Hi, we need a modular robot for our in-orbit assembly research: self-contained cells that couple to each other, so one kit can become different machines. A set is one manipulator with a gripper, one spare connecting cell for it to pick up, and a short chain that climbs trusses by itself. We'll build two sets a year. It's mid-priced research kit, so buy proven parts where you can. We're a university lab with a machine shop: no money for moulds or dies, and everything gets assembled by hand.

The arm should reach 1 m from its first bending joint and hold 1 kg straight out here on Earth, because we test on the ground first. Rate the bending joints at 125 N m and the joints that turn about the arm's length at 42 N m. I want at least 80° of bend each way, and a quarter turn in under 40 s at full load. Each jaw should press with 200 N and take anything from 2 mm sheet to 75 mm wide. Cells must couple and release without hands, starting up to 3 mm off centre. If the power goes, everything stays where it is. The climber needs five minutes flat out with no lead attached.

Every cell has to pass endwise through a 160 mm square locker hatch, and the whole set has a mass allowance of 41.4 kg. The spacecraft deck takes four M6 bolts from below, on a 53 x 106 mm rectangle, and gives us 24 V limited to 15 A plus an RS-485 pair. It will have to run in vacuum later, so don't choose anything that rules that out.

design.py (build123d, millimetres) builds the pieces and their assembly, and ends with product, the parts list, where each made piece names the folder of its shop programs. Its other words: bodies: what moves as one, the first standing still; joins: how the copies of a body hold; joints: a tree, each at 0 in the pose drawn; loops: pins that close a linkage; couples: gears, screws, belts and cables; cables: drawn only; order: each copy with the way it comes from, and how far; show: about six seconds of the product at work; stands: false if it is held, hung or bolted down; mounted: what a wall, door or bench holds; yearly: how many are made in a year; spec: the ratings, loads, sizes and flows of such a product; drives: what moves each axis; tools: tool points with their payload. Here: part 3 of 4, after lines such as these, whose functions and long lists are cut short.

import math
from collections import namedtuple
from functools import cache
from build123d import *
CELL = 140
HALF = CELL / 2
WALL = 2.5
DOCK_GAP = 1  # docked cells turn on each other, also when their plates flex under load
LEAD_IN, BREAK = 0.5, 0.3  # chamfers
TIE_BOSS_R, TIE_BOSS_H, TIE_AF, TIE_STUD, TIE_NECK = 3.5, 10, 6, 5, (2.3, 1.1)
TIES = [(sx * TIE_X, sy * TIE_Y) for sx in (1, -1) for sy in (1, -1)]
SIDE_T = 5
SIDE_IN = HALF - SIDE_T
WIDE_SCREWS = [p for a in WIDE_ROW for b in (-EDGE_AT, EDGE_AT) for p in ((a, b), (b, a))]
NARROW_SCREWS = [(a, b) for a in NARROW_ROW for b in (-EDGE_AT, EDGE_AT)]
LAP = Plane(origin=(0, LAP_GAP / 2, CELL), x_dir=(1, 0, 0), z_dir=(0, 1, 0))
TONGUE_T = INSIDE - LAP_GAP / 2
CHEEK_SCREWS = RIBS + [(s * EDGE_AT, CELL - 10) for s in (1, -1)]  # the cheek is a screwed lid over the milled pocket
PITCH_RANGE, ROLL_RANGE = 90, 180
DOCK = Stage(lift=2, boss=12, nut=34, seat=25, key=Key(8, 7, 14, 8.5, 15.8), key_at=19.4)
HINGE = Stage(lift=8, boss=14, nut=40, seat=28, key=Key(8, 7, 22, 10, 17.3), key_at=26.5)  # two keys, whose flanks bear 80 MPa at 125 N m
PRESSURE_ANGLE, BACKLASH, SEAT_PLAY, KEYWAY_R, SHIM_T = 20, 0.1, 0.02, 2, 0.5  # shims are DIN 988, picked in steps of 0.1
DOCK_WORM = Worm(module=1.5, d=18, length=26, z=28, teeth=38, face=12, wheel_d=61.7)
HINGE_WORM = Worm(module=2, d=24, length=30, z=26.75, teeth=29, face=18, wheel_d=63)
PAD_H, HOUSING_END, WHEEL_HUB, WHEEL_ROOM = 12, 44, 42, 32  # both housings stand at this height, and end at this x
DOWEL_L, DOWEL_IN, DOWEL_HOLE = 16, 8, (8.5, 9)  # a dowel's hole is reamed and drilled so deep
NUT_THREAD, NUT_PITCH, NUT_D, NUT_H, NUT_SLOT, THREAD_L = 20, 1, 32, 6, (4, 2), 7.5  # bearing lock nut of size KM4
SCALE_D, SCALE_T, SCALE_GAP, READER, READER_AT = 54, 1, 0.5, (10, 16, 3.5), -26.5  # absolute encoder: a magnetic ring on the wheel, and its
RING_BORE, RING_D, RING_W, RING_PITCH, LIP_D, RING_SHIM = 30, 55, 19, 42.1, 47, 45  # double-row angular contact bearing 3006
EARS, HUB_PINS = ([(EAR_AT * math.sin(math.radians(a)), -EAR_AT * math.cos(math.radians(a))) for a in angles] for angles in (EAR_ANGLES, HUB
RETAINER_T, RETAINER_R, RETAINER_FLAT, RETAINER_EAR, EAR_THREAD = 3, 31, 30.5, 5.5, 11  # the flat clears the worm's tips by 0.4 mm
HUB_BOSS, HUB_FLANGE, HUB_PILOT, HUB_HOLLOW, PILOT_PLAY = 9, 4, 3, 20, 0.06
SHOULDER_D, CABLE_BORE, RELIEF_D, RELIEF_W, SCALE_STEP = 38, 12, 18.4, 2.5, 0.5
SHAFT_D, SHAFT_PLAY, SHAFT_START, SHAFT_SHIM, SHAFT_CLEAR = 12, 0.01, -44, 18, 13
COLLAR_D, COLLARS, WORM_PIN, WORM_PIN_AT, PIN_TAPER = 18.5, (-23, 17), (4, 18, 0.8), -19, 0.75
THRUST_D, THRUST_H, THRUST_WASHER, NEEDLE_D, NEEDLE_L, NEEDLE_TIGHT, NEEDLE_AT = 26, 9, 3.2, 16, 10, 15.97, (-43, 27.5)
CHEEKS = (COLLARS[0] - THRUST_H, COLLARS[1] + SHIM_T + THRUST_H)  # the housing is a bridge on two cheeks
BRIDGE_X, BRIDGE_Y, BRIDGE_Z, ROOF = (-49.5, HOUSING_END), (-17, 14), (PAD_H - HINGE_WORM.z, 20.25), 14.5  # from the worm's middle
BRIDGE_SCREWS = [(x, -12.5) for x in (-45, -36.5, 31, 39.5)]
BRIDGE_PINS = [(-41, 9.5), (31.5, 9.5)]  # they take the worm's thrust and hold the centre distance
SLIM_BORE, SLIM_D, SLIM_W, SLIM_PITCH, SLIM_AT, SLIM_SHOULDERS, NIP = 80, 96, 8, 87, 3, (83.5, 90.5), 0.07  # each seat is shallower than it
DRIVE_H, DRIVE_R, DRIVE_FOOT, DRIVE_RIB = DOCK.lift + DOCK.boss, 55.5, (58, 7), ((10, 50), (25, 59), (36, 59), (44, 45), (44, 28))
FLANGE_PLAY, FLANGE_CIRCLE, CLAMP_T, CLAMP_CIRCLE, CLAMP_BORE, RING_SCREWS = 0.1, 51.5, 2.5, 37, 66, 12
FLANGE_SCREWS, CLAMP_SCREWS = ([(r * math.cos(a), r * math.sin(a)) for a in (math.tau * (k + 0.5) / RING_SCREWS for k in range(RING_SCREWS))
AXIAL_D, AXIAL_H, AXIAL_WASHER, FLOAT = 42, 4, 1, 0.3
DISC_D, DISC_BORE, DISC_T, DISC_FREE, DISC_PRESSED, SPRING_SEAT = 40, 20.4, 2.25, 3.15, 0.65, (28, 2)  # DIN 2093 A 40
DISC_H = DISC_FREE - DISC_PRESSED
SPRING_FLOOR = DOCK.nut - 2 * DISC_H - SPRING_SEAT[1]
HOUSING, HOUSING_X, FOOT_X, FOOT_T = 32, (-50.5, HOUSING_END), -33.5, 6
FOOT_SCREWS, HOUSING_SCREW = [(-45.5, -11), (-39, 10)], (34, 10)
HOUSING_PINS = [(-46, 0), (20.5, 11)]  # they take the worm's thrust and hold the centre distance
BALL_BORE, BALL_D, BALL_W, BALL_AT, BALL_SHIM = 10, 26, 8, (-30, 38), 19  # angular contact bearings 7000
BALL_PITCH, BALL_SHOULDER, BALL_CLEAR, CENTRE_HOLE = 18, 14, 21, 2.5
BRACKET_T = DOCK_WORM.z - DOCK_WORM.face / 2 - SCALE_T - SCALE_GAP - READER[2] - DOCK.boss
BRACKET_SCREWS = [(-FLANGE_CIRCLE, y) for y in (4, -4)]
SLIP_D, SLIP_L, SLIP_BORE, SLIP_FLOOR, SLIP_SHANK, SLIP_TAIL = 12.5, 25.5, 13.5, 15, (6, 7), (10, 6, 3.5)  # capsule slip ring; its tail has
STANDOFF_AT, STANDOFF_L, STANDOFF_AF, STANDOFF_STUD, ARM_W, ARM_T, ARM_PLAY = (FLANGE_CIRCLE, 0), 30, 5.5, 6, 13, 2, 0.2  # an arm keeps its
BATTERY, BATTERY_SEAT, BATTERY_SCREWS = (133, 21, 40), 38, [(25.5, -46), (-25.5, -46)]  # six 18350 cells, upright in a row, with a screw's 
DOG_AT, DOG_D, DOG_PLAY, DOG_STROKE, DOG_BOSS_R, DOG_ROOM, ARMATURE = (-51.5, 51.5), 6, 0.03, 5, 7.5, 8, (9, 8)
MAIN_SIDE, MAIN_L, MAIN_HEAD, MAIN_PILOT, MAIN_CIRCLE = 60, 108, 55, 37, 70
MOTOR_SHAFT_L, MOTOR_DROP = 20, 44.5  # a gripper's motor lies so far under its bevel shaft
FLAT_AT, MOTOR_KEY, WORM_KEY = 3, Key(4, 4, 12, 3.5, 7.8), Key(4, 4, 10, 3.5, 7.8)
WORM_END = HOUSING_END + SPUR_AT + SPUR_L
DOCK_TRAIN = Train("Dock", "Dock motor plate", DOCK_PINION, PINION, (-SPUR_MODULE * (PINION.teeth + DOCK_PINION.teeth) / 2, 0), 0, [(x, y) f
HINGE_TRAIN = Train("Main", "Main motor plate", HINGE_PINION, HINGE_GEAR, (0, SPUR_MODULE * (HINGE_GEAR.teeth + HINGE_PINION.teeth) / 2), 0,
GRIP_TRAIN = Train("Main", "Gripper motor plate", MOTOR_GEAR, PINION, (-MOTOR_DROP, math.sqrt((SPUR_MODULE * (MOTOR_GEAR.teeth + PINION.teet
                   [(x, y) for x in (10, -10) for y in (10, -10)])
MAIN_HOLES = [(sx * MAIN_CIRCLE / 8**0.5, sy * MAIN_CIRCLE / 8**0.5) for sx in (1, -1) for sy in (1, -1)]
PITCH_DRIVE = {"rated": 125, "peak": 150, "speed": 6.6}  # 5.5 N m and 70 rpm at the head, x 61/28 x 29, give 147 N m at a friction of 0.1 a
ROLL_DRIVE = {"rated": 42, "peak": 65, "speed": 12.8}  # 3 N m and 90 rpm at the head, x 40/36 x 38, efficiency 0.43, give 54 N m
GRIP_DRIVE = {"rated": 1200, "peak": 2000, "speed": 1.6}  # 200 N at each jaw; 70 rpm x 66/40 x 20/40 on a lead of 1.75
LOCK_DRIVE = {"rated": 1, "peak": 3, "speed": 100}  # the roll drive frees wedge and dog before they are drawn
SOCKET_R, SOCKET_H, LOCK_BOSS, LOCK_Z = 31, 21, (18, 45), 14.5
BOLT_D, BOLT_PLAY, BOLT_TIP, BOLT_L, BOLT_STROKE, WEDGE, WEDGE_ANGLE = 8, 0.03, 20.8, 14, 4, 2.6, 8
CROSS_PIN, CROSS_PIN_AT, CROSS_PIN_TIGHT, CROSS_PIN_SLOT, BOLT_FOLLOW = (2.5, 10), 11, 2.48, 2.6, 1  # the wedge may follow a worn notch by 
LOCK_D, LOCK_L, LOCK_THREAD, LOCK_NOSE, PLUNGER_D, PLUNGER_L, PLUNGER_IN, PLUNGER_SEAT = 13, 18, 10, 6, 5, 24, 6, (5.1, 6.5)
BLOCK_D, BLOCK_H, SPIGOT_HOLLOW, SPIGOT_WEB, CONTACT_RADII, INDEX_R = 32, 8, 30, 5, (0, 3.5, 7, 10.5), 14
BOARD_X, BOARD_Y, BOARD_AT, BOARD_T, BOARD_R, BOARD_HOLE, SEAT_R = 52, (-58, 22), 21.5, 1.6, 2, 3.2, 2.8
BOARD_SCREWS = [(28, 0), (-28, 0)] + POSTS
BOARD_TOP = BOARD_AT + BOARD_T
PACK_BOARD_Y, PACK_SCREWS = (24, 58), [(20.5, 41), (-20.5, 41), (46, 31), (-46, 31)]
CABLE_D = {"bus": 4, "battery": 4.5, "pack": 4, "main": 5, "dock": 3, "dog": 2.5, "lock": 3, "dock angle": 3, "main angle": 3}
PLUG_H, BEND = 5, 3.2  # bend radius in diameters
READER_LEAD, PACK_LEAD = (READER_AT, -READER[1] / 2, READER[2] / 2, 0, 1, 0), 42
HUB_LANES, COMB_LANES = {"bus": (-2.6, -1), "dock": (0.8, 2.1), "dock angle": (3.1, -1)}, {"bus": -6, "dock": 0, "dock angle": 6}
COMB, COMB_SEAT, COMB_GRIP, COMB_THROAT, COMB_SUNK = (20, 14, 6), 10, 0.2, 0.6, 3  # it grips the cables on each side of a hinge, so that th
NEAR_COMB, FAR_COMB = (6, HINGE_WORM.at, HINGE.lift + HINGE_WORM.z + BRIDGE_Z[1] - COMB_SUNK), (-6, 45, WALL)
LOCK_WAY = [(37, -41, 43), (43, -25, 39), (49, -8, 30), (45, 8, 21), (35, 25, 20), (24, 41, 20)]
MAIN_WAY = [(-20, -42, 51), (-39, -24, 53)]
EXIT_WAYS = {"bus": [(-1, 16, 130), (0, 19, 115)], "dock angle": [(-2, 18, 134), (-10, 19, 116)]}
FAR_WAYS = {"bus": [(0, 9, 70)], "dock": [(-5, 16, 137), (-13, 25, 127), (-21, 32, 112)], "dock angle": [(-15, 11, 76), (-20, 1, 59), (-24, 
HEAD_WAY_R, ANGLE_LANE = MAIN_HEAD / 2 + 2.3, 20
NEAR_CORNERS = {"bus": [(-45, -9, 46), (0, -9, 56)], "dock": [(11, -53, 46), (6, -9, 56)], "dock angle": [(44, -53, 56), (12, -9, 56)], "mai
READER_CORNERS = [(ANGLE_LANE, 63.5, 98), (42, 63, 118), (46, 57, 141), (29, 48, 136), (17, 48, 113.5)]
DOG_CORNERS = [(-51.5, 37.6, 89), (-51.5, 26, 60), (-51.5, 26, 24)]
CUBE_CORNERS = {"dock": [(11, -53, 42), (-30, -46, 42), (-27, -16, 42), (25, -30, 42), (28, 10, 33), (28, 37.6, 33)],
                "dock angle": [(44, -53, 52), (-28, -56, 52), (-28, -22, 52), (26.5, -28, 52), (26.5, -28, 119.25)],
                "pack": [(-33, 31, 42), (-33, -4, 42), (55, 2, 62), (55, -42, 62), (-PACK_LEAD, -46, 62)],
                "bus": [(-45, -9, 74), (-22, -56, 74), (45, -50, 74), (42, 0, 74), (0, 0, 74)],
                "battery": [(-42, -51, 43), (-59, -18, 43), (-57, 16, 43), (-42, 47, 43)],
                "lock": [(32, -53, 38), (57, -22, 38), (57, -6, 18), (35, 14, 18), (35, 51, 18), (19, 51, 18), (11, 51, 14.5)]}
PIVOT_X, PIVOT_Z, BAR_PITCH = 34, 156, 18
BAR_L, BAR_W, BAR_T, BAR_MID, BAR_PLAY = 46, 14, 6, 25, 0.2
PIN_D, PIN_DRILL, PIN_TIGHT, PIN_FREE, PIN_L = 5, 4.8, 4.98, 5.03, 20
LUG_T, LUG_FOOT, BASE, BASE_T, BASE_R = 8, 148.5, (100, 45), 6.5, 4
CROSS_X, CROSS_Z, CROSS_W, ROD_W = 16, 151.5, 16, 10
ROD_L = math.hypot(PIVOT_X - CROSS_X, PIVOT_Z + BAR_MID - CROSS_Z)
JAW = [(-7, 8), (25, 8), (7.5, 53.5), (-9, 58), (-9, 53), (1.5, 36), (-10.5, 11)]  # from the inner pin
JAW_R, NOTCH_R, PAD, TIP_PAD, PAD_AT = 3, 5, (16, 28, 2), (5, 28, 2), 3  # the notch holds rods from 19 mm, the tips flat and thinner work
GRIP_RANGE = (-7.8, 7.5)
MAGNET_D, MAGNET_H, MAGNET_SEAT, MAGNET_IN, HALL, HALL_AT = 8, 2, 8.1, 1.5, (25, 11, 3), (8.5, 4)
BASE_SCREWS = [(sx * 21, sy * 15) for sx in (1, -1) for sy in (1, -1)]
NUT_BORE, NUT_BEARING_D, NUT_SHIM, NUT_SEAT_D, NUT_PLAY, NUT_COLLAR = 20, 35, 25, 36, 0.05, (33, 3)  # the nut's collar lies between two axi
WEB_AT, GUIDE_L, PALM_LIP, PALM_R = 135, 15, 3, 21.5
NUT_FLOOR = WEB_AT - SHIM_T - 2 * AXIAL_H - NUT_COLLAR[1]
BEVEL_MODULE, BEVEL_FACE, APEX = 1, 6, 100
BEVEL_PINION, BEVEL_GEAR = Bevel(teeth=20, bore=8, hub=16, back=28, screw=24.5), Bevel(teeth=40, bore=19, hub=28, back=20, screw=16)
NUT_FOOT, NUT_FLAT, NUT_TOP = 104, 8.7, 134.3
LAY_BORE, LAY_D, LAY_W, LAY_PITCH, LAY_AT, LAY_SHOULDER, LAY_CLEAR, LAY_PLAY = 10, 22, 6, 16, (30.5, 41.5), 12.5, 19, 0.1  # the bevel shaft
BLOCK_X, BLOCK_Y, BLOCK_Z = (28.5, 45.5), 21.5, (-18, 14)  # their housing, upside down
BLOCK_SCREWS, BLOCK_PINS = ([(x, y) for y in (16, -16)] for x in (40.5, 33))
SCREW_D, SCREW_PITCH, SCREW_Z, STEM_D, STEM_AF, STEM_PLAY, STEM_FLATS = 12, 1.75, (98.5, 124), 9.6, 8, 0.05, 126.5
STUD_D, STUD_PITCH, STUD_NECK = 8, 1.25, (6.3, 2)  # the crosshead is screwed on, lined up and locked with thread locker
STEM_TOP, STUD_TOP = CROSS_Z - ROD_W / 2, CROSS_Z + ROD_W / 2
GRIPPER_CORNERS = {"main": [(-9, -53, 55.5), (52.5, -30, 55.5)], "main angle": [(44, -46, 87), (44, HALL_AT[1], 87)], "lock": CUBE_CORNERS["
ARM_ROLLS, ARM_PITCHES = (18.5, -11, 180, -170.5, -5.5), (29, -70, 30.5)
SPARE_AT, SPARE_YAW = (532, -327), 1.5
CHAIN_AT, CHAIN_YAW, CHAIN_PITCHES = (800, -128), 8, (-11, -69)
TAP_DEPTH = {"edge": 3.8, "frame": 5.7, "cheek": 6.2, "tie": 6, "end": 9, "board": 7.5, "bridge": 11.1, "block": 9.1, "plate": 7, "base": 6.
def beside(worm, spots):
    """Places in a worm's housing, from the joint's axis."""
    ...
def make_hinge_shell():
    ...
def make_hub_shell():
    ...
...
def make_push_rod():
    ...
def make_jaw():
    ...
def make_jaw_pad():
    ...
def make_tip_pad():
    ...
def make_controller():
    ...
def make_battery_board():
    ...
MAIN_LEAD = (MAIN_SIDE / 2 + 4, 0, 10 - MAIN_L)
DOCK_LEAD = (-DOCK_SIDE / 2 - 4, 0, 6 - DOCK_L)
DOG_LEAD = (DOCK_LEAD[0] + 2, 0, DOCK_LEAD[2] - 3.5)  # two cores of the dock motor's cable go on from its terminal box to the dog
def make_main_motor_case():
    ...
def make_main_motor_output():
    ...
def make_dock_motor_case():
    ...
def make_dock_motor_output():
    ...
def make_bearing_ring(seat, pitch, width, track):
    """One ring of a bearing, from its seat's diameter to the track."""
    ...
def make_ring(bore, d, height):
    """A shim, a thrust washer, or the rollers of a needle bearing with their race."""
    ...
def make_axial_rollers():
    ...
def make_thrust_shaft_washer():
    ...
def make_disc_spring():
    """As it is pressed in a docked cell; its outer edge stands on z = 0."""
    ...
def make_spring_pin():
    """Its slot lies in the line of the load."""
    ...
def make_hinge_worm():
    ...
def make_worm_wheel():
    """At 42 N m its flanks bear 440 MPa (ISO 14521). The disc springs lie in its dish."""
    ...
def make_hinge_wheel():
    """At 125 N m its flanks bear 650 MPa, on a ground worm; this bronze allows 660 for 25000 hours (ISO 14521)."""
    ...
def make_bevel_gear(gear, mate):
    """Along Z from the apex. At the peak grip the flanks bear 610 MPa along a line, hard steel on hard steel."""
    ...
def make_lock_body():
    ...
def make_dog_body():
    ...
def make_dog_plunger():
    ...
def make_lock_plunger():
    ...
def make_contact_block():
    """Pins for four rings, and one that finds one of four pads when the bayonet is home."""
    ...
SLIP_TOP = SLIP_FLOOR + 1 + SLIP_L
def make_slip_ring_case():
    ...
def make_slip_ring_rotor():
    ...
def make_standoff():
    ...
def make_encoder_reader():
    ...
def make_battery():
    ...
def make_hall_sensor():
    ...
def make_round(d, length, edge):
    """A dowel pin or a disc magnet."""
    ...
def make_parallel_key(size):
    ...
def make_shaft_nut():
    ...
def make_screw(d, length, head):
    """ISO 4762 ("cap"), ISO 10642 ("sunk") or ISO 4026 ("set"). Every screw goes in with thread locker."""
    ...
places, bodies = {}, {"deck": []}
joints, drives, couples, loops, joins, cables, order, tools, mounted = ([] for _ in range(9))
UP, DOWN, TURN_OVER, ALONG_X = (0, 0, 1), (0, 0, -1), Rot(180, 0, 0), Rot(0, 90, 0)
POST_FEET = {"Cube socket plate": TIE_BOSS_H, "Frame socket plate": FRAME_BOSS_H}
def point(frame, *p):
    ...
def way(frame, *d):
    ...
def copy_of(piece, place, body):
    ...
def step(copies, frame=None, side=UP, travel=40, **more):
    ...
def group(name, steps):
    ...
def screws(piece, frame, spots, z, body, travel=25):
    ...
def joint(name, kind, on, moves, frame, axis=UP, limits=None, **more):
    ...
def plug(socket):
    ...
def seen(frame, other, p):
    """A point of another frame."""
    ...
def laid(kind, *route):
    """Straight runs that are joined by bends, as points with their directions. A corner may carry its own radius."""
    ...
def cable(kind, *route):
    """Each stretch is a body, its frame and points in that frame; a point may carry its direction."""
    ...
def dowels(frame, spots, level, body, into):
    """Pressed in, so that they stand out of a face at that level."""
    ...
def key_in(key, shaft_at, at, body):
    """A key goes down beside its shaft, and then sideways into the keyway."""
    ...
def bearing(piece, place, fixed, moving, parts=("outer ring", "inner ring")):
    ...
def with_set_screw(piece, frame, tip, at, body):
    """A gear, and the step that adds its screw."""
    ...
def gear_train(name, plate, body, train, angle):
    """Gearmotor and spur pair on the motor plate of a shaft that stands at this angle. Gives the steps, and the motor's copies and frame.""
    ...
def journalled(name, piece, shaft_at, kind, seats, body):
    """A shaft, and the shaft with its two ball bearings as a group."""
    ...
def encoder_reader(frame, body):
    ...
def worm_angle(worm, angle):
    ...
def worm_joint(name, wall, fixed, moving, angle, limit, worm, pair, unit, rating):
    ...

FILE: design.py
def meshed(name, wall, piece, wheel_at, scale_z, moving, cartridge):
    """The throated wheel goes down onto its keys in mesh with the worm, whose housing goes onto its dowels."""
    wheel, scale = copy_of(piece, wheel_at, moving), copy_of("Encoder ring", wheel_at * Pos(0, 0, scale_z), moving)
    joins.append([scale, wheel, "glue"])
    steps = [step(wheel), step(scale, wall, UP if scale_z > 0 else DOWN, 12), step(group(name + " cartridge", cartridge), wall, (0, 1, 0), 20)]
    return wheel, step(group(name + " mesh", steps), wall, UP, 70)


def pitch_stage(name, wall, shell, fixed, moving, angle):
    """Gives the steps before and after the hub goes in, the housing, and the frames of motor and reader."""
    output, housing, ring_at, spinning, spin = wall * Rot(0, 0, angle), wall * Pos(0, HINGE_WORM.at, HINGE_WORM.z), wall * Pos(0, 0, HINGE.boss - RING_W), name + " shaft", worm_angle(HINGE_WORM, angle)
    before = [dowels(wall, beside(HINGE_WORM, BRIDGE_PINS), PAD_H, fixed, shell), step(copy_of("Joint shim", ring_at * Pos(0, 0, -SHIM_T), fixed), wall, UP, 70),
              step(bearing("Hinge bearing", ring_at, fixed, moving), wall, UP, 70), step(copy_of("Retainer", wall * Pos(0, 0, HINGE.boss), fixed), wall, UP, 70),
              screws("Sunk screw M4x12", wall, EARS, HINGE.boss + RETAINER_T, fixed, 70)]
    axis, reader = housing * ALONG_X, wall * Pos(0, 0, HINGE_WORM.z + ROOF) * Rot(0, 0, -90) * TURN_OVER
    shaft_at, block, needles = axis * Rot(0, 0, spin), copy_of("Hinge housing", housing, fixed), [copy_of("Needle bearing", axis * Pos(0, 0, z), fixed) for z in NEEDLE_AT]
    worm, shaft, pin = (copy_of(piece, shaft_at * place, spinning) for piece, place in (("Hinge worm", Pos()), ("Hinge worm shaft", Pos()), ("Spring pin", Pos(WORM_PIN[1] / 2, 0, WORM_PIN_AT) * ALONG_X)))
    thrusts = [bearing("Thrust bearing", axis * place, fixed, spinning, ("housing washer", "shaft washer")) for place in (Pos(0, 0, CHEEKS[0]), Pos(0, 0, CHEEKS[1]) * TURN_OVER)]
    stack = group(name + " worm", [step(worm), step(copy_of("Worm shim", axis * Pos(0, 0, COLLARS[1]), spinning), axis, UP, 5), step(thrusts[0], axis, DOWN, 5), step(thrusts[1], axis, UP, 5)])
    joins.extend([*([needle, block, "press"] for needle in needles), [pin, worm, "press"], [pin, shaft, "press"]])
    powered, unit, motor = gear_train(name, axis * Pos(0, 0, HOUSING_END), fixed, HINGE_TRAIN, spin)
    cartridge = [step(block), step(needles[0], axis, DOWN, 20), step(needles[1], axis, UP, 20), *encoder_reader(reader, fixed), step(stack, housing, DOWN, 35), step(shaft, axis, UP, 95),
                 step(pin, shaft_at, (math.copysign(1, math.cos(math.radians(spin))), 0, 0), 35), *powered[:2], key_in(WORM_KEY, shaft_at, WORM_END - WORM_KEY.length / 2, spinning), *powered[2:]]
    wheel, lowered = meshed(name, wall, "Hinge wheel", output * Pos(0, 0, HINGE_WORM.z), HINGE_WORM.face / 2 + SCALE_STEP, moving, cartridge)
    after = [*(key_in(HINGE.key, output * Rot(0, 0, turn), HINGE.key_at, moving) for turn in (0, 180)), lowered, step(copy_of("Shaft nut", output * Pos(0, 0, HINGE.nut), moving), wall, UP, 40),
             screws("Screw M4x45", housing, BRIDGE_SCREWS, BRIDGE_Z[1], fixed, 60)]
    worm_joint(name, wall, fixed, moving, angle, PITCH_RANGE, HINGE_WORM, [worm, wheel], unit, PITCH_DRIVE)
    return before, after, block, motor, reader


def roll_stage(name, wall, plate, fixed, moving, angle):
    """Gives the steps before and after the spigot goes in, and the frames of motor and reader."""
    face, output, housing, spin = wall * Pos(0, 0, -DOCK.lift), wall * Rot(0, 0, angle), wall * Pos(0, DOCK_WORM.at, DOCK_WORM.z), worm_angle(DOCK_WORM, angle)
    table, outside, reader = face * Rot(0, 0, angle), face * Pos(0, 0, SLIM_AT) * TURN_OVER, wall * Pos(0, 0, DOCK.boss + BRACKET_T)
    turntable = group(name + " turntable", [step(copy_of("Turntable", table, moving)), step(bearing("Joint bearing", face * Pos(0, 0, SLIM_AT), fixed, moving), face, UP, 15),
                                            step(copy_of("Turntable clamp", table * Pos(0, 0, SLIM_AT + SLIM_W), moving), face, UP, 10),
                                            screws("Sunk screw M3x8", table, CLAMP_SCREWS, SLIM_AT + SLIM_W + CLAMP_T, moving, 12)])
    before = [dowels(wall, beside(DOCK_WORM, HOUSING_PINS), PAD_H, fixed, plate), step(turntable, face, DOWN, 20), step(copy_of("Dock retainer", outside, fixed), outside, UP, 10),
              screws("Sunk screw M3x10", outside, FLANGE_SCREWS, SLIM_AT, fixed, 15), step(copy_of("Reader bracket", wall * Pos(0, 0, DOCK.boss), fixed), wall, UP, 10),
              screws("Sunk screw M3x12", reader, BRACKET_SCREWS, 0, fixed), *encoder_reader(reader, fixed)]
    axis = housing * ALONG_X
    worm, shaft = journalled(name, "Worm", axis * Rot(0, 0, spin), "Shaft bearing", BALL_AT, fixed)
    cartridge = [step(copy_of("Worm housing", housing, fixed)), step(copy_of("Shaft shim", axis * Pos(0, 0, BORE_FLOOR), fixed), axis, UP, 90), step(shaft, axis, UP, 90)]
    powered, unit, motor = gear_train(name, axis * Pos(0, 0, HOUSING_END), fixed, DOCK_TRAIN, spin)
    wheel, lowered = meshed(name, wall, "Worm wheel", output * Pos(0, 0, DOCK_WORM.z), -DOCK_WORM.face / 2 - SCALE_T, moving, cartridge)
    discs = output * Pos(0, 0, DOCK.nut - DISC_H)
    stack = (("Spring seat", output * Pos(0, 0, SPRING_FLOOR)), ("Disc spring", discs * TURN_OVER), ("Disc spring", discs), ("Shaft nut", output * Pos(0, 0, DOCK.nut)))
    after = [step(copy_of("Axial bearing", output * Pos(0, 0, DOCK.boss - AXIAL_H), moving), wall, UP, 45), key_in(DOCK.key, output, DOCK.key_at, moving), lowered,
             *(step(copy_of(piece, place, moving), wall, UP, 40) for piece, place in stack), screws("Sunk screw M4x40", housing, [HOUSING_SCREW], HOUSING / 2, fixed, 45),
             screws("Sunk screw M4x12", housing, FOOT_SCREWS, FOOT_T - HOUSING / 2, fixed, 45), *powered]
    worm_joint(name, wall, fixed, moving, angle, ROLL_RANGE, DOCK_WORM, [worm, wheel], unit, ROLL_DRIVE)
    return before, after, motor, reader


def passive_face(name, cell, body, piece, lock_way=None):
    """The socket plate, the steps that add its boards and tie posts, and the latch as a group."""
    plate, pad, lock, slide = copy_of(piece, cell, body), copy_of("Heat pad", cell * Pos(0, 0, SOCKET_H), body), cell * Pos(0, LOCK_BOSS[1], LOCK_Z) * Rot(-90, 0, 0), name + " bolt"
    steps = [step(plate), step(pad, cell, UP, 5)]
    for board, spots in (("Controller", BOARD_SCREWS), ("Battery board", PACK_SCREWS))[:1 + (piece == "Cube socket plate")]:
        steps += [step(copy_of(board, cell * Pos(0, 0, BOARD_AT), body), cell), screws("Screw M3x8", cell, spots, BOARD_TOP, body)]
    if piece in POST_FEET:
        steps.append(step([copy_of("Tie post", cell * Pos(x, y, POST_FEET[piece]), body) for x, y in TIES], cell, UP, 20))
    unit, bolt = [copy_of("Lock solenoid", lock, body), copy_of("Lock plunger", lock, slide)], copy_of("Lock bolt", lock * Pos(0, 0, BOLT_TIP - LOCK_BOSS[1]), slide)
    pin = copy_of("Pin 2.5x10", cell * Pos(0, BOLT_TIP + CROSS_PIN_AT, LOCK_Z - BOLT_D / 2 + BREAK), slide)
    joins.extend([[pad, plate, "glue"], [pin, bolt, "press"]])
    joint(name + " lock", "slide", body, slide, lock, UP, (0, BOLT_STROKE))
    drives.append({"joint": name + " lock", "by": unit, **LOCK_DRIVE})
    end = (*seen(cell, lock, (LOCK_D / 2, 0, LOCK_L / 3)), -1, 0, 0)
    cable("lock", (body, cell, laid("lock", plug("lock"), *lock_way, end) if lock_way else [plug("lock"), *LOCK_WAY, end]))
    return plate, group(name + " passive face", steps), group(name + " latch", [step(unit), step(bolt, lock, DOWN, 10), step(pin, cell, UP, 12)])


def active_face(name, cell, face, body, next_body, roll, piece, battery=False):
    """The drive plate with its spigot, built as a group; the frame of the next cell, which fits the square head four ways; the ends of the cables."""
    angle, wall, plate = 45 - (roll + 45) % 90, face * Pos(0, 0, DOCK.lift), copy_of(piece, face, body)
    before, after, motor, reader = roll_stage(name, wall, plate, body, next_body, angle)
    spigot_at, arm_at, dog = wall * Rot(0, 0, angle), DOCK.boss + STANDOFF_L, face * Pos(*DOG_AT, DRIVE_H)
    spigot, block = copy_of("Spigot", spigot_at, next_body), copy_of("Contact block", spigot_at * Pos(0, 0, SPIGOT_TOP + BLOCK_H) * TURN_OVER, next_body)
    slip, unit = [copy_of("Slip ring case", wall, body), copy_of("Slip ring rotor", spigot_at, next_body)], [copy_of("Dog solenoid", dog, body), copy_of("Dog plunger", dog, name + " dog")]
    joins.extend([[block, spigot, "glue"], [slip[1], spigot, "glue"]])
    joint(name + " dog", "slide", body, name + " dog", dog, DOWN, (0, DOG_STROKE), after={name: -angle})
    drives.append({"joint": name + " dog", "by": unit, **LOCK_DRIVE})
    wired = group(name + " spigot", [step(spigot), step(slip, wall, UP, 40), step(block, wall, DOWN, 15)])
    steps = [step(plate), step(copy_of("Standoff", wall * Pos(*STANDOFF_AT, DOCK.boss), body), wall, UP, 10), step(unit, wall, UP, 20), *before, step(wired, wall, DOWN, 55), *after,
             step(copy_of("Torque arm", wall * Pos(0, 0, arm_at), body), wall, UP, 10), screws("Screw M3x6", wall, [STANDOFF_AT], arm_at + ARM_T, body)]
    ends = {"bus": (wall, (0, 0, SLIP_TOP + SLIP_TAIL[2], *DOWN)), "dock": (motor, (*DOCK_LEAD, 1, 0, 0)), "dock angle": (reader, READER_LEAD)}
    cable("bus", (next_body, wall, [(0, 0, z, *DOWN) for z in (SLIP_FLOOR - SLIP_SHANK[1], SPIGOT_TOP + BLOCK_H)]))
    cable("dog", (body, wall, laid("dog", seen(wall, motor, DOG_LEAD), *DOG_CORNERS, seen(wall, dog, (0, -LOCK_D / 2, 2 * LOCK_L / 3)))))
    if battery:
        pack = wall * Pos(0, BATTERY_SCREWS[0][1], DOCK.boss)
        steps += [step(copy_of("Battery", pack, body), wall, UP, 20), screws("Screw M4x45", wall, BATTERY_SCREWS, DOCK.boss + BATTERY_SEAT, body, 50)]
        ends.update(pack=(pack, (PACK_LEAD, 0, BATTERY[2])), battery=(cell, plug("feed")))
    return group(name + " active face", steps), cell * Pos(0, 0, CELL + DOCK_GAP) * Rot(0, 0, roll), ends


def side_plates(cell, body, end):
    """The narrow plates with their screws into one end plate; their screws into the other; and each wide plate with its screws."""
    narrow, closing, wide = [], [], []
    for turn in (90, 270, 0, 180):
        side = cell * Rot(0, 0, turn) * Pos(0, -SIDE_IN, HALF) * Rot(90, 0, 0)
        if turn % 180:
            narrow += [step(copy_of("Narrow side plate", side, body), side, UP, 20), screws("Sunk screw M2x8", side, [p for p in NARROW_SCREWS if p[1] * end > 0], SIDE_T, body, 12)]
            closing.append(screws("Sunk screw M2x8", side, [p for p in NARROW_SCREWS if p[1] * end < 0], SIDE_T, body, 12))
        else:
            wide.append([step(copy_of("Wide side plate", side, body), side, UP, 20), screws("Sunk screw M2x8", side, WIDE_SCREWS, SIDE_T, body, 12)])
    return narrow, closing, wide


def cube_faces(name, cell, body, next_body, roll, socket_piece, drive_piece, battery):
    plate, face, lock = passive_face(name, cell, body, socket_piece, CUBE_CORNERS["lock"])
    head, onward, ends = active_face(name + " roll", cell, cell * Pos(0, 0, CELL) * Rot(0, 180, 0), body, next_body, roll, drive_piece, battery)
    for socket, end in ends.items():
        cable(socket, (body, cell, laid(socket, plug(socket), *CUBE_CORNERS[socket], seen(cell, *end))))
    return plate, face, lock, head, onward


def base_cell(name, cell, next_body, roll):
    plate, face, lock, head, onward = cube_faces(name, cell, "deck", next_body, roll, "Frame socket plate", "Base drive plate", battery=False)
    narrow, closing, wide = side_plates(cell, "deck", -1)
    mounted.append(plate)
    return group(name, [step(face), step(lock, cell, (0, 1, 0), 30), *narrow, step(head, cell, UP, 100), *closing, *wide[0], *wide[1], screws("Sunk screw M3x12", cell, TIES, CELL, "deck")]), [], onward


def connecting_cell(name, cell, body, next_body, roll):
    _, face, lock, head, onward = cube_faces(name, cell, body, next_body, roll, "Cube socket plate", "Drive plate", battery=True)
    return face, [step(lock, cell, (0, 1, 0), 30), step(copy_of("Cube tube", cell, body), cell, UP, 150), step(head, cell, UP, 100), screws("Sunk screw M3x12", cell, TIES, CELL, body)], onward


def comb_seat(socket, comb, heading):
    return comb[0] - heading * COMB_LANES[socket], comb[1], comb[2] + COMB_SEAT, 0, heading, 0


def into_hub(socket):
    """From the comb on the worm housing, in a quarter circle down into the hub."""
    seat, r = comb_seat(socket, NEAR_COMB, -1), BEND * CABLE_D[socket]
    centre = Vector(*HUB_LANES[socket], seat[2] - r)
    out, up = Vector(seat[0] - centre.X, seat[1] - centre.Y).normalized(), Vector(UP)
    turns = [(math.cos(math.radians(a)), math.sin(math.radians(a))) for a in (90, 45, 0)]
    return [seat, *((*(centre + (out * (1 - c) + up * s) * r), *(-out * s - up * c)) for c, s in turns)]


def round_head(socket, head, *onward):
    """From the controller under the gearhead, and up between it and the cheek."""
    (_, y, z), x, r = head, NEAR_CORNERS[socket][-1][0], HEAD_WAY_R
    return laid(socket, plug(socket), *NEAR_CORNERS[socket], (x, y - r * math.tan(math.pi / 8), z - r, r), (x, y + r, z - r, r), (x, y + r, z + r / 2), *onward)


def hinge_cell(name, cell, near, far, next_body, pitch, roll):
    bent = cell * Pos(0, 0, CELL) * Rot(0, pitch, 0)
    other = bent * Pos(0, 0, CELL) * TURN_OVER
    lap, other_lap, wall = cell * LAP.location, other * LAP.location, cell * LAP.offset(HINGE.lift).location
    shells = copy_of("Hinge shell", cell, near), copy_of("Hub shell", other, far)
    before, after, housing, motor, reader = pitch_stage(name + " pitch", wall, shells[0], near, far, pitch)
    hub, sleeve = (copy_of(piece, wall * Rot(0, 0, pitch), far) for piece in ("Hub", "Cable sleeve"))
    joins.append([sleeve, hub, "snap"])
    _, face, lock = passive_face(name, cell, near, "Hinge socket plate")
    head, onward, ends = active_face(name + " roll", bent, other, far, next_body, roll, "Drive plate")
    half = group(name + " far half", [step(shells[1]), dowels(other_lap, HUB_PINS, HUB_BOSS, far, shells[1]), step(group(name + " hub", [step(hub), step(sleeve, wall, DOWN, 75)]), other_lap, UP, 120),
                                      screws("Screw M4x12", other_lap, EARS, HUB_BOSS + HUB_FLANGE, far, 70)])
    cheeks = []
    for side, body, at, turn, base in ((lap, near, NEAR_COMB, 0, housing), (other_lap, far, FAR_COMB, 180, shells[1])):
        comb = copy_of("Cable comb", side * Pos(*at) * Rot(0, 0, turn) * Rot(90, 0, 0) * Pos(0, 0, -COMB[2] / 2), body)
        joins.append([comb, base, "glue"])
        cheeks.append([step(comb, side, UP, 70), step(copy_of("Cheek", side * Pos(0, 0, TONGUE_T), body), side, UP, 20), screws("Sunk screw M2x8", side, CHEEK_SCREWS, TONGUE_T + WALL, body, 12)])
    steps = [step(shells[0]), *before, step(half, lap, DOWN, 80), *after, cheeks[0][0], step(face, cell, DOWN, 40), screws("Sunk screw M3x12", cell * TURN_OVER, TIES, 0, near),
             step(head, other, DOWN, 100), screws("Sunk screw M3x12", other * TURN_OVER, TIES, 0, far), *cheeks[1]]
    gearhead = seen(cell, motor, (0, 0, 0))
    cable("main", (near, cell, [plug("main"), *MAIN_WAY]), (near, motor, [(*MAIN_LEAD, -1, 0, 0)]))
    cable("main angle", (near, cell, round_head("main angle", gearhead, *READER_CORNERS, seen(cell, reader, READER_LEAD))))
    for socket, (x, y) in HUB_LANES.items():
        held = [(far, other, EXIT_WAYS[socket]), (far, other_lap, [comb_seat(socket, FAR_COMB, 1)])] if socket in EXIT_WAYS else []
        cable(socket, (near, cell, round_head(socket, gearhead)), (near, lap, into_hub(socket)), (far, other_lap, [(x, -y, 0, *UP)]), *held, (far, other, FAR_WAYS[socket]), (far, ends[socket][0], ends[socket][1:]))
    return group(name, steps), [step(lock, cell, (0, 1, 0), 55), *cheeks[0][1:]], onward


def grip_stage(name, cell, palm, body):
    """Gives the steps that add the nut from above and its drive from below, the nut, and the motor's copies and frame."""
    nut_body, housing, spin = name + " nut", cell * Pos(0, 0, APEX) * Rot(0, 180, 0), 180 / BEVEL_PINION.teeth
    nut, axis = copy_of("Lead nut", cell, nut_body), housing * ALONG_X
    lower, upper = (bearing("Nut bearing", cell * place, body, nut_body, ("washer", "rollers")) for place in (Pos(0, 0, NUT_FLOOR), Pos(0, 0, WEB_AT - SHIM_T) * TURN_OVER))
    above = [step(part, cell, UP, 40) for part in (lower, nut, upper, copy_of("Nut shim", cell * Pos(0, 0, WEB_AT - SHIM_T), body))]
    gear, gear_screw = with_set_screw("Bevel gear", cell * Pos(0, 0, APEX), NUT_FLAT, BEVEL_GEAR.screw, nut_body)
    pinion, pinion_screw = with_set_screw("Bevel pinion", axis * Rot(0, 0, spin), FLAT_AT, BEVEL_PINION.screw, name + " shaft")
    _, shaft = journalled(name, "Bevel shaft", axis * Rot(0, 0, spin), "Bevel bearing", LAY_AT, body)
    cartridge = group(name + " cartridge", [step(copy_of("Bevel housing", housing, body)), step(shaft, axis, UP, 40), step(pinion, axis, DOWN, 20), pinion_screw])
    powered, unit, motor = gear_train(name, axis * Pos(0, 0, BLOCK_X[1]), body, GRIP_TRAIN, spin)
    below = [step(gear, cell, DOWN, 30), gear_screw, dowels(housing, BLOCK_PINS, BLOCK_Z[0], body, palm), step(cartridge, cell, DOWN, 40), screws("Sunk screw M4x40", housing, BLOCK_SCREWS, BLOCK_Z[1], body, 45), *powered]
    joint(nut_body, "hinge", body, nut_body, cell * Pos(0, 0, COLLAR_AT))
    couples.append({"follows": name + " shaft", "drive": nut_body, "ratio": -BEVEL_GEAR.teeth / BEVEL_PINION.teeth, "between": [pinion, gear]})
    return above, below, nut, unit, motor

def gripper_cell(name, cell, body):
    _, face, lock = passive_face(name, cell, body, "Frame socket plate", GRIPPER_CORNERS["lock"])
    slider, palm = name + " crosshead", copy_of("Palm", cell, body)
    above, below, nut, unit, motor = grip_stage(name, cell, palm, body)
    rod, magnet, crosshead = (copy_of(piece, cell * Pos(0, 0, z), slider) for piece, z in (("Screw rod", 0), ("Magnet", SCREW_Z[0] + MAGNET_IN - MAGNET_H), ("Crosshead", CROSS_Z)))
    steps = [step(palm), *above, step(group(name + " screw rod", [step(rod), step(magnet, cell, DOWN, 10)]), cell, UP, 45), step(copy_of("Finger base", cell, body), cell, UP, 25),
             screws("Sunk screw M4x12", cell, BASE_SCREWS, CELL + BASE_T, body), step(crosshead, cell, UP, 20)]
    fingers, jaws = [], []
    for side, turn in (("right", 0), ("left", 180)):
        plane, finger = cell * Rot(0, 0, turn) * Rot(90, 0, 0), f"{name} {side} "
        knuckle = plane * Pos(CROSS_X, CROSS_Z)
        lean = math.degrees(math.asin((PIVOT_X - CROSS_X) / ROD_L))
        pin = copy_of("Pin 5x16", knuckle * Pos(0, 0, -CROSS_W / 2), slider)
        steps += [step(copy_of("Push rod", knuckle * Rot(0, 0, -lean) * Pos(0, 0, -LUG_T / 2), finger + "rod"), cell, UP, 20), step(pin, plane, UP, 20)]
        joins.append([pin, crosshead, "press"])
        combs, covers = [], []
        for kind, x, holes in (("Inner", PIVOT_X, (0, BAR_MID, BAR_L)), ("Outer", PIVOT_X + BAR_PITCH, (0, BAR_L))):
            pivot, bar = plane * Pos(x, PIVOT_Z), finger + kind.lower() + " bar"
            pair = [copy_of(kind + " bar", pivot * Pos(0, 0, z), bar) for z in (-LUG_T / 2 - BAR_PLAY - BAR_T, LUG_T / 2 + BAR_PLAY)]
            pins = [copy_of("Pin 5x20", pivot * Pos(0, y, -PIN_L / 2), bar) for y in holes]
            joins.extend([p, b, "press"] for p in pins for b in pair)
            combs.append(step(group(bar, [step(pair[0]), step(pins, plane, UP, 10)]), plane, DOWN, 30))
            covers.append(step(pair[1], plane, UP, 25))
            joint(bar, "hinge", body, bar, pivot)
        tip = plane * Pos(PIVOT_X, PIVOT_Z + BAR_L)
        jaws.append(copy_of("Jaw", tip, finger + "jaw"))
        padded = [step(jaws[-1])]
        for piece, (x0, y0), (x1, y1), side, middle in (("Jaw pad", JAW[5], JAW[6], -1, PAD_AT + PAD[0] / 2), ("Jaw pad", JAW[5], JAW[4], 1, PAD_AT + PAD[0] / 2), ("Tip pad", JAW[4], JAW[3], 1, TIP_PAD[0] / 2)):
            seat = tip * Plane((x0, y0, 0), (x1 - x0, y1 - y0, 0), (side * (y0 - y1), side * (x1 - x0), 0)).location * Pos(middle, 0)
            pad = copy_of(piece, seat, finger + "jaw")
            padded.append(step(pad, seat, UP, 5))
            joins.append([pad, jaws[-1], "glue"])
        fingers += [*combs, step(group(finger + "jaw", padded), plane, UP, 35), *covers]
        joint(finger + "jaw", "hinge", finger + "inner bar", finger + "jaw", tip)
        joint(finger + "rod", "hinge", slider, finger + "rod", knuckle)
        loops.extend([{"between": [finger + "jaw", finger + "outer bar"], "at": point(tip, BAR_PITCH, 0, 0), "axis": way(plane, *UP)},
                      {"between": [finger + "rod", finger + "inner bar"], "at": point(plane, PIVOT_X, PIVOT_Z + BAR_MID, 0), "axis": way(plane, *UP)}])
    sensor_at = cell * Pos(*HALL_AT, APEX - MOTOR_DROP + MAIN_SIDE / 2)
    sensor = copy_of("Hall sensor", sensor_at, body)
    narrow, closing, wide = side_plates(cell, body, 1)
    steps += [*fingers, *below, step(sensor, cell, (0, -1, 0), 40), *narrow, step(face, cell, DOWN, 140), *closing, *wide[0]]
    joins.extend([[magnet, rod, "glue"], [sensor, unit[0], "glue"]])
    joint(name + " grip", "slide", body, slider, cell * Pos(0, 0, CROSS_Z), UP, GRIP_RANGE)
    couples.append({"follows": name + " nut", "drive": name + " grip", "ratio": -360 / SCREW_PITCH, "between": [nut, rod]})
    drives.append({"joint": name + " grip", "by": unit, **GRIP_DRIVE})
    tools.append({"on": jaws[0], "at": point(cell, 0, 0, PIVOT_Z + BAR_L + JAW[5][1]), "payload_kg": 1})
    for socket, end in (("main", (motor, MAIN_LEAD)), ("main angle", (sensor_at, (HALL[0] / 2, 0, HALL[2] / 2)))):
        cable(socket, (body, cell, laid(socket, plug(socket), *GRIPPER_CORNERS[socket], seen(cell, *end))))
    return group(name, steps), [step(lock, cell, (0, 1, 0), 45), *wide[1], screws("Sunk screw M3x12", cell, TIES, CELL, body)], None


def docked(cell_group, finish, cell):
    """The socket goes over the spigot and is turned an eighth."""
    return [step(cell_group, cell, UP, 40, turn={"at": point(cell, 0, 0, 0), "axis": way(cell, *UP), "angle": 45}), *finish]


def lying(at, yaw):
    return Pos(*at, HALF) * Rot(0, 0, yaw) * Rot(90, 0, 0) * Rot(0, 180, 0)


def dock_all(steps, cell, *cells):
    for build, name, links, angles in cells:
        made, finish, onward = build(name, cell, *links, *angles)
        steps, cell = steps + docked(made, finish, cell), onward
    return steps


def lay_out():
    made, _, cell = base_cell("base", Rot(0, 0, 90), "link 1", ARM_ROLLS[0] - 90)
    base, *arm = dock_all([step(made)], cell, (hinge_cell, "shoulder", ("link 1", "link 2", "link 3"), (ARM_PITCHES[0], ARM_ROLLS[1])), (connecting_cell, "cube", ("link 3", "link 4"), (ARM_ROLLS[2],)),
                          (hinge_cell, "elbow", ("link 4", "link 5", "link 6"), (ARM_PITCHES[1], ARM_ROLLS[3])), (hinge_cell, "wrist", ("link 6", "link 7", "hand"), (ARM_PITCHES[2], ARM_ROLLS[4])),
                          (gripper_cell, "gripper", ("hand",), ()))

    made, finish, _ = connecting_cell("spare", lying(SPARE_AT, SPARE_YAW), "deck", "spare spigot", 0)
    spare = group("spare cell", [step(made), *finish])
    mounted.extend([f"Cube tube-{len(places['Cube tube'])}", f"Hinge shell-{len(places['Hinge shell']) + 1}"])

    made, finish, cell = hinge_cell("climber hip", lying(CHAIN_AT, CHAIN_YAW), "deck", "climber link 1", "climber link 2", CHAIN_PITCHES[0], 0)
    climber = group("climber", dock_all([step(made), *finish], cell, (connecting_cell, "climber cube", ("climber link 2", "climber link 3"), (0,)),
                                        (hinge_cell, "climber knee", ("climber link 3", "climber link 4", "climber hand"), (CHAIN_PITCHES[1], 0)), (gripper_cell, "climber gripper", ("climber hand",), ())))
    order.extend([base, step(spare, Location(), UP, 200), step(climber, Location(), UP, 200), *arm])


lay_out()

if __name__ == "__main__":
    hinge_shell = make_hinge_shell()
    hub_shell = make_hub_shell()
    cheek = make_cheek()
    cube_tube = make_cube_tube()
    tie_post = make_tie_post()
    wide_side_plate = make_wide_side_plate()
    narrow_side_plate = make_narrow_side_plate()
    cube_socket_plate = make_cube_socket_plate()
    hinge_socket_plate = make_hinge_socket_plate()
    frame_socket_plate = make_frame_socket_plate()
    heat_pad = make_heat_pad()
    drive_plate = make_drive_plate()
    base_drive_plate = make_base_drive_plate()
    turntable = make_turntable()
    turntable_clamp = make_turntable_clamp()
    dock_retainer = make_dock_retainer()
    reader_bracket = make_reader_bracket()
    spigot = make_spigot()
    hub = make_hub()
    cable_sleeve = make_cable_sleeve()
    cable_comb = make_cable_comb()
    retainer = make_retainer()
    torque_arm = make_torque_arm()
    lock_bolt = make_lock_bolt()
    worm = make_worm()
    hinge_worm_shaft = make_hinge_worm_shaft()
    worm_housing = make_worm_housing()
    hinge_housing = make_hinge_housing()
    main_motor_plate = make_main_motor_plate()
    dock_motor_plate = make_dock_motor_plate()
    gripper_motor_plate = make_gripper_motor_plate()
    pinion = make_pinion()
    dock_pinion = make_dock_pinion()
    motor_gear = make_motor_gear()
    hinge_pinion = make_hinge_pinion()
    hinge_gear = make_hinge_gear()
    palm = make_palm()
    finger_base = make_finger_base()
    bevel_housing = make_bevel_housing()
    bevel_shaft = make_bevel_shaft()
    lead_nut = make_lead_nut()
    screw_rod = make_screw_rod()
    crosshead = make_crosshead()
    outer_bar = make_outer_bar()
    inner_bar = make_inner_bar()
    push_rod = make_push_rod()
    jaw = make_jaw()
    jaw_pad = make_jaw_pad()
    tip_pad = make_tip_pad()
    controller = make_controller()
    battery_board = make_battery_board()
    main_gearmotor_case = make_main_motor_case()
    main_gearmotor_output = make_main_motor_output()
    dock_gearmotor_case = make_dock_motor_case()
    dock_gearmotor_output = make_dock_motor_output()
    joint_bearing_outer_ring = make_bearing_ring(SLIM_D, SLIM_PITCH, SLIM_W, 2.1)
    joint_bearing_inner_ring = make_bearing_ring(SLIM_BORE, SLIM_PITCH, SLIM_W, 2.1)
    hinge_bearing_outer_ring = make_bearing_ring(RING_D, RING_PITCH, RING_W, 2.7)
    hinge_bearing_inner_ring = make_bearing_ring(RING_BORE, RING_PITCH, RING_W, 2.7)
    shaft_bearing_outer_ring = make_bearing_ring(BALL_D, BALL_PITCH, BALL_W, 2)
    shaft_bearing_inner_ring = make_bearing_ring(BALL_BORE, BALL_PITCH, BALL_W, 2)
    bevel_bearing_outer_ring = make_bearing_ring(LAY_D, LAY_PITCH, LAY_W, 1.5)
    bevel_bearing_inner_ring = make_bearing_ring(LAY_BORE, LAY_PITCH, LAY_W, 1.5)
    thrust_bearing_housing_washer = make_ring(SHAFT_CLEAR, THRUST_D, THRUST_WASHER)
    thrust_bearing_shaft_washer = make_thrust_shaft_washer()
    needle_bearing = make_ring(SHAFT_D + SEAT_PLAY, NEEDLE_D, NEEDLE_L)
    axial_bearing = make_ring(DOCK.seat, AXIAL_D, AXIAL_H)
    nut_bearing_washer = make_ring(NUT_BORE, NUT_BEARING_D, AXIAL_WASHER)
    nut_bearing_rollers = make_axial_rollers()
    worm_wheel = make_worm_wheel()
    hinge_worm = make_hinge_worm()
    hinge_wheel = make_hinge_wheel()
    bevel_pinion = make_bevel_gear(BEVEL_PINION, BEVEL_GEAR)
    bevel_gear = make_bevel_gear(BEVEL_GEAR, BEVEL_PINION)
    disc_spring = make_disc_spring()
    lock_solenoid = make_lock_body()
    lock_plunger = make_lock_plunger()
    dog_solenoid = make_dog_body()
    dog_plunger = make_dog_plunger()
    contact_block = make_contact_block()
    slip_ring_case = make_slip_ring_case()
    slip_ring_rotor = make_slip_ring_rotor()
    standoff = make_standoff()
    encoder_ring = make_ring(WHEEL_HUB, SCALE_D, SCALE_T)
    encoder_reader = make_encoder_reader()
    battery = make_battery()
    hall_sensor = make_hall_sensor()
    magnet = make_round(MAGNET_D, MAGNET_H, 0.2)
    key_4x4x10 = make_parallel_key(WORM_KEY)
    key_8x7x14 = make_parallel_key(DOCK.key)
    key_8x7x22 = make_parallel_key(HINGE.key)
    joint_shim = make_ring(RING_SHIM, RING_D, SHIM_T)
    shaft_shim = make_ring(BALL_SHIM, BALL_D, SHIM_T)
    worm_shim = make_ring(SHAFT_D, SHAFT_SHIM, SHIM_T)
    nut_shim = make_ring(NUT_SHIM, NUT_BEARING_D, SHIM_T)
    spring_seat = make_ring(NUT_THREAD, *SPRING_SEAT)
    shaft_nut = make_shaft_nut()
    spring_pin = make_spring_pin()
    pin_5x20 = make_round(PIN_D, PIN_L, 0.5)
    pin_5x16 = make_round(PIN_D, DOWEL_L, 0.5)
    pin_2_5x10 = make_round(*CROSS_PIN, 0.25)
    screw_m3x6 = make_screw(3, 6, "cap")
    screw_m3x8 = make_screw(3, 8, "cap")
    screw_m4x12 = make_screw(4, 12, "cap")
    screw_m4x45 = make_screw(4, 45, "cap")
    sunk_screw_m2x8 = make_screw(2, 8, "sunk")
    sunk_screw_m3x8 = make_screw(3, 8, "sunk")
    sunk_screw_m3x10 = make_screw(3, 10, "sunk")
    sunk_screw_m3x12 = make_screw(3, 12, "sunk")
    sunk_screw_m4x12 = make_screw(4, 12, "sunk")
    sunk_screw_m4x40 = make_screw(4, 40, "sunk")
    sunk_screw_m5x16 = make_screw(5, 16, "sunk")
    set_screw_m4x5 = make_screw(4, 5, "set")
    assembly = Compound(children=[
        *[place * hinge_shell for place in places["Hinge shell"]],  # Hinge shell
        *[place * hub_shell for place in places["Hub shell"]],  # Hub shell
        *[place * cheek for place in places["Cheek"]],  # Cheek
        *[place * cube_tube for place in places["Cube tube"]],  # Cube tube
        *[place * tie_post for place in places["Tie post"]],  # Tie post
        *[place * wide_side_plate for place in places["Wide side plate"]],  # Wide side plate
        *[place * narrow_side_plate for place in places["Narrow side plate"]],  # Narrow side plate
        *[place * cube_socket_plate for place in places["Cube socket plate"]],  # Cube socket plate
        *[place * hinge_socket_plate for place in places["Hinge socket plate"]],  # Hinge socket plate
        *[place * frame_socket_plate for place in places["Frame socket plate"]],  # Frame socket plate
        *[place * heat_pad for place in places["Heat pad"]],  # Heat pad
        *[place * drive_plate for place in places["Drive plate"]],  # Drive plate
        *[place * base_drive_plate for place in places["Base drive plate"]],  # Base drive plate
        *[place * turntable for place in places["Turntable"]],  # Turntable
        *[place * turntable_clamp for place in places["Turntable clamp"]],  # Turntable clamp
        *[place * dock_retainer for place in places["Dock retainer"]],  # Dock retainer
        *[place * reader_bracket for place in places["Reader bracket"]],  # Reader bracket
        *[place * spigot for place in places["Spigot"]],  # Spigot
        *[place * hub for place in places["Hub"]],  # Hub
        *[place * cable_sleeve for place in places["Cable sleeve"]],  # Cable sleeve
        *[place * cable_comb for place in places["Cable comb"]],  # Cable comb
        *[place * retainer for place in places["Retainer"]],  # Retainer
        *[place * torque_arm for place in places["Torque arm"]],  # Torque arm
        *[place * lock_bolt for place in places["Lock bolt"]],  # Lock bolt
        *[place * worm for place in places["Worm"]],  # Worm
        *[place * hinge_worm_shaft for place in places["Hinge worm shaft"]],  # Hinge worm shaft
        *[place * worm_housing for place in places["Worm housing"]],  # Worm housing
        *[place * hinge_housing for place in places["Hinge housing"]],  # Hinge housing
        *[place * main_motor_plate for place in places["Main motor plate"]],  # Main motor plate
        *[place * dock_motor_plate for place in places["Dock motor plate"]],  # Dock motor plate
        *[place * gripper_motor_plate for place in places["Gripper motor plate"]],  # Gripper motor plate
        *[place * pinion for place in places["Pinion"]],  # Pinion
        *[place * dock_pinion for place in places["Dock pinion"]],  # Dock pinion
        *[place * motor_gear for place in places["Motor gear"]],  # Motor gear
        *[place * hinge_pinion for place in places["Hinge pinion"]],  # Hinge pinion
        *[place * hinge_gear for place in places["Hinge gear"]],  # Hinge gear
        *[place * palm for place in places["Palm"]],  # Palm
        *[place * finger_base for place in places["Finger base"]],  # Finger base
        *[place * bevel_housing for place in places["Bevel housing"]],  # Bevel housing
        *[place * bevel_shaft for place in places["Bevel shaft"]],  # Bevel shaft
        *[place * lead_nut for place in places["Lead nut"]],  # Lead nut
        *[place * screw_rod for place in places["Screw rod"]],  # Screw rod
        *[place * crosshead for place in places["Crosshead"]],  # Crosshead
        *[place * outer_bar for place in places["Outer bar"]],  # Outer bar
        *[place * inner_bar for place in places["Inner bar"]],  # Inner bar
        *[place * push_rod for place in places["Push rod"]],  # Push rod
        *[place * jaw for place in places["Jaw"]],  # Jaw
        *[place * jaw_pad for place in places["Jaw pad"]],  # Jaw pad
        *[place * tip_pad for place in places["Tip pad"]],  # Tip pad
        *[place * controller for place in places["Controller"]],  # Controller
        *[place * battery_board for place in places["Battery board"]],  # Battery board
        *[place * main_gearmotor_case for place in places["Main gearmotor case"]],  # Main gearmotor case
        *[place * main_gearmotor_output for place in places["Main gearmotor output"]],  # Main gearmotor output
        *[place * dock_gearmotor_case for place in places["Dock gearmotor case"]],  # Dock gearmotor case
        *[place * dock_gearmotor_output for place in places["Dock gearmotor output"]],  # Dock gearmotor output
        *[place * joint_bearing_outer_ring for place in places["Joint bearing outer ring"]],  # Joint bearing outer ring
        *[place * joint_bearing_inner_ring for place in places["Joint bearing inner ring"]],  # Joint bearing inner ring
        *[place * hinge_bearing_outer_ring for place in places["Hinge bearing outer ring"]],  # Hinge bearing outer ring
        *[place * hinge_bearing_inner_ring for place in places["Hinge bearing inner ring"]],  # Hinge bearing inner ring
        *[place * shaft_bearing_outer_ring for place in places["Shaft bearing outer ring"]],  # Shaft bearing outer ring
        *[place * shaft_bearing_inner_ring for place in places["Shaft bearing inner ring"]],  # Shaft bearing inner ring
        *[place * bevel_bearing_outer_ring for place in places["Bevel bearing outer ring"]],  # Bevel bearing outer ring
        *[place * bevel_bearing_inner_ring for place in places["Bevel bearing inner ring"]],  # Bevel bearing inner ring
        *[place * thrust_bearing_housing_washer for place in places["Thrust bearing housing washer"]],  # Thrust bearing housing washer
        *[place * thrust_bearing_shaft_washer for place in places["Thrust bearing shaft washer"]],  # Thrust bearing shaft washer
        *[place * needle_bearing for place in places["Needle bearing"]],  # Needle bearing
        *[place * axial_bearing for place in places["Axial bearing"]],  # Axial bearing
        *[place * nut_bearing_washer for place in places["Nut bearing washer"]],  # Nut bearing washer
        *[place * nut_bearing_rollers for place in places["Nut bearing rollers"]],  # Nut bearing rollers
        *[place * worm_wheel for place in places["Worm wheel"]],  # Worm wheel
        *[place * hinge_worm for place in places["Hinge worm"]],  # Hinge worm
        *[place * hinge_wheel for place in places["Hinge wheel"]],  # Hinge wheel
        *[place * bevel_pinion for place in places["Bevel pinion"]],  # Bevel pinion
        *[place * bevel_gear for place in places["Bevel gear"]],  # Bevel gear
        *[place * disc_spring for place in places["Disc spring"]],  # Disc spring
        *[place * lock_solenoid for place in places["Lock solenoid"]],  # Lock solenoid
        *[place * lock_plunger for place in places["Lock plunger"]],  # Lock plunger
        *[place * dog_solenoid for place in places["Dog solenoid"]],  # Dog solenoid
        *[place * dog_plunger for place in places["Dog plunger"]],  # Dog plunger
        *[place * contact_block for place in places["Contact block"]],  # Contact block
        *[place * slip_ring_case for place in places["Slip ring case"]],  # Slip ring case
        *[place * slip_ring_rotor for place in places["Slip ring rotor"]],  # Slip ring rotor
        *[place * standoff for place in places["Standoff"]],  # Standoff
        *[place * encoder_ring for place in places["Encoder ring"]],  # Encoder ring
        *[place * encoder_reader for place in places["Encoder reader"]],  # Encoder reader
        *[place * battery for place in places["Battery"]],  # Battery
        *[place * hall_sensor for place in places["Hall sensor"]],  # Hall sensor
        *[place * magnet for place in places["Magnet"]],  # Magnet
        *[place * key_4x4x10 for place in places["Key 4x4x10"]],  # Key 4x4x10
        *[place * key_8x7x14 for place in places["Key 8x7x14"]],  # Key 8x7x14
        *[place * key_8x7x22 for place in places["Key 8x7x22"]],  # Key 8x7x22
        *[place * joint_shim for place in places["Joint shim"]],  # Joint shim
        *[place * shaft_shim for place in places["Shaft shim"]],  # Shaft shim
        *[place * worm_shim for place in places["Worm shim"]],  # Worm shim
        *[place * nut_shim for place in places["Nut shim"]],  # Nut shim
        *[place * spring_seat for place in places["Spring seat"]],  # Spring seat
        *[place * shaft_nut for place in places["Shaft nut"]],  # Shaft nut
        *[place * spring_pin for place in places["Spring pin"]],  # Spring pin
        *[place * pin_5x20 for place in places["Pin 5x20"]],  # Pin 5x20
        *[place * pin_5x16 for place in places["Pin 5x16"]],  # Pin 5x16
        *[place * pin_2_5x10 for place in places["Pin 2.5x10"]],  # Pin 2.5x10
        *[place * screw_m3x6 for place in places["Screw M3x6"]],  # Screw M3x6
        *[place * screw_m3x8 for place in places["Screw M3x8"]],  # Screw M3x8
        *[place * screw_m4x12 for place in places["Screw M4x12"]],  # Screw M4x12
        *[place * screw_m4x45 for place in places["Screw M4x45"]],  # Screw M4x45
        *[place * sunk_screw_m2x8 for place in places["Sunk screw M2x8"]],  # Sunk screw M2x8
        *[place * sunk_screw_m3x8 for place in places["Sunk screw M3x8"]],  # Sunk screw M3x8
        *[place * sunk_screw_m3x10 for place in places["Sunk screw M3x10"]],  # Sunk screw M3x10
        *[place * sunk_screw_m3x12 for place in places["Sunk screw M3x12"]],  # Sunk screw M3x12
        *[place * sunk_screw_m4x12 for place in places["Sunk screw M4x12"]],  # Sunk screw M4x12
        *[place * sunk_screw_m4x40 for place in places["Sunk screw M4x40"]],  # Sunk screw M4x40
        *[place * sunk_screw_m5x16 for place in places["Sunk screw M5x16"]],  # Sunk screw M5x16
        *[place * set_screw_m4x5 for place in places["Set screw M4x5"]],  # Set screw M4x5
    ])


LIGHT, GREY = "light grey anodised aluminium", "grey anodised aluminium"
AL, HARD_AL, STEEL = "aluminium 6061-T6", "aluminium 7075-T6", "alloy steel 42CrMo4"
MAIN_MOTOR = "five-phase stepper motor 60 mm with strain wave gearbox 50:1, 24 V 1.4 A, 5.5 N m"
DOCK_MOTOR = "two-phase stepper motor 42 x 47 with planetary gearbox 10:1, 24 V 1.2 A, 3 N m"
LOCK = "tubular pull solenoid 13 x 24, 24 V 4 W, nose M10x1, cross-drilled plunger 5 mm, stroke 5, spring return"
SLIP_RING = "capsule slip ring 12.5 mm, 18 ways of 2 A, 24 V"
DOG = "tubular push solenoid 13 x 24, 24 V 4 W, nose M10x1, hardened locking pin 6 mm, stroke 5, spring return"
WHEEL = "throated worm wheel, module {0.module}, {0.teeth} teeth, one start right hand, aluminium bronze CuAl10Ni, bore {1.seat} H7 with {2}, hub 42"
JOINT_BEARING, HINGE_BEARING = "crossed roller bearing 80 x 96 x 8, split outer ring, 11.3 kN", "double-row angular contact ball bearing 3006-2RS, 30 x 55 x 19"
SHAFT_BEARING, BEVEL_BEARING = "angular contact ball bearing 7000 A, 10 x 26 x 8", "deep groove ball bearing 6900, 10 x 22 x 6"
THRUST_BEARING, NUT_BEARING = "single-direction thrust ball bearing 51101, 12 x 26 x 9, 16.6 kN", "axial needle roller bearing AXK2035 with two washers AS2035, 20 x 35 x 4"
BEVEL = "straight bevel gear of a pair 20:40, module 1, {0.teeth} teeth, steel C45 with hardened flanks, bore {0.bore} H7, tapped M4"


def made_of(material, finish, *names, **more):
    return {name: {"folder": name.lower().replace(" ", "_"), "material": material, "finish": finish, **more} for name in names}


def sold(name, material, finish, grams, *threads):
    return {"bought": name, "material": material, "finish": finish, "grams": grams, **({"threads": list(threads)} if threads else {})}


def thread(male, d, pitch, start, end):
    return {"male": male, "d": d, "pitch": pitch, "from": list(start), "to": list(end)}


ARM_AXES = ("base roll", "shoulder pitch", "shoulder roll", "cube roll", "elbow pitch", "elbow roll", "wrist pitch", "wrist roll")
OVER_SPARE, AT_SPIGOT = (37.2, 11, 20, -39.4, 8.2, 15, 48, 7.1), (33.8, 16.8, 5, -11.6, -1.1, 6, 32.7, 15.9)


def pose(arm, grip, spare, climber, climber_grip):
    return {**dict(zip(ARM_AXES, arm)), "gripper grip": grip, "spare roll": spare, "climber hip pitch": climber[0], "climber knee pitch": climber[1], "climber gripper grip": climber_grip,
            "climber hip roll": 0, "climber cube roll": 0, "climber knee roll": 0}


product = {
    "name": "Cellular space robot: manipulator, spare cell and climbing chain",
    "yearly": 2,
    "pieces": {
        **made_of(AL, LIGHT, "Hinge shell", "Hub shell", "Cheek", "Drive plate", "Worm housing", "Main motor plate", "Dock motor plate", "Gripper motor plate", "Bevel housing", "Reader bracket"),
        **made_of(AL, GREY, "Wide side plate", "Narrow side plate", "Base drive plate", "Palm"),
        **made_of("aluminium 6063-T6", LIGHT, "Cube tube"),
        **made_of(HARD_AL, LIGHT, "Hinge socket plate", "Hub", "Hinge housing", "Spigot", "Turntable", "Turntable clamp", "Retainer", "Dock retainer", "Torque arm"),
        **{name: piece for name, finish in (("Cube socket plate", LIGHT), ("Frame socket plate", GREY)) for piece in made_of(
            HARD_AL, finish, name, threads=[thread(False, 3, 0.5, (x, y, POST_FEET[name]), (x, y, POST_FEET[name] - TAP_DEPTH["tie"])) for x, y in TIES]).values()},
        **made_of(HARD_AL, LIGHT, "Tie post", threads=[thread(True, 3, 0.5, (0, 0, -TIE_NECK[1]), (0, 0, -TIE_STUD))]),
        **made_of(STEEL, "grey steel", "Finger base"),  # from tempered bar, which yields at about 750 MPa
        **made_of(HARD_AL, GREY, "Outer bar", "Inner bar", "Push rod"),
        **made_of(AL, "#7d7612 anodised aluminium", "Jaw"),
        **made_of(STEEL, "steel", "Worm", "Lock bolt", "Bevel shaft", "Pinion", "Dock pinion", "Motor gear", "Hinge pinion", "Hinge gear"),
        **made_of("case-hardening steel 16MnCr5", "ground steel", "Hinge worm shaft"),
        **made_of(STEEL, "steel", "Screw rod", threads=[thread(True, SCREW_D, SCREW_PITCH, (0, 0, SCREW_Z[0]), (0, 0, SCREW_Z[1])),
                                                        thread(True, STUD_D, STUD_PITCH, (0, 0, STEM_TOP + STUD_NECK[1]), (0, 0, STUD_TOP))]),
        **made_of(STEEL, "grey steel", "Crosshead", threads=[thread(False, STUD_D, STUD_PITCH, (0, 0, -ROD_W / 2), (0, 0, ROD_W / 2))]),
        **made_of("phosphor bronze", "bronze", "Lead nut", threads=[thread(False, SCREW_D, SCREW_PITCH, (0, 0, NUT_FOOT), (0, 0, NUT_SHOULDER))]),
        **made_of("PTFE", "white plastic", "Cable sleeve"),
        **made_of("silicone", "black rubber", "Jaw pad", "Tip pad", "Cable comb"),
        **made_of("silicone", "grey rubber", "Heat pad"),
        **made_of("FR4", "white plastic", "Controller", "Battery board"),
        "Main gearmotor case": sold(MAIN_MOTOR, "steel", "dark grey paint", 1040, *(thread(False, 5, 0.8, (x, y, 0), (x, y, -10)) for x, y in MAIN_HOLES)),
        "Main gearmotor output": sold(MAIN_MOTOR, "steel", "ground steel", 40),
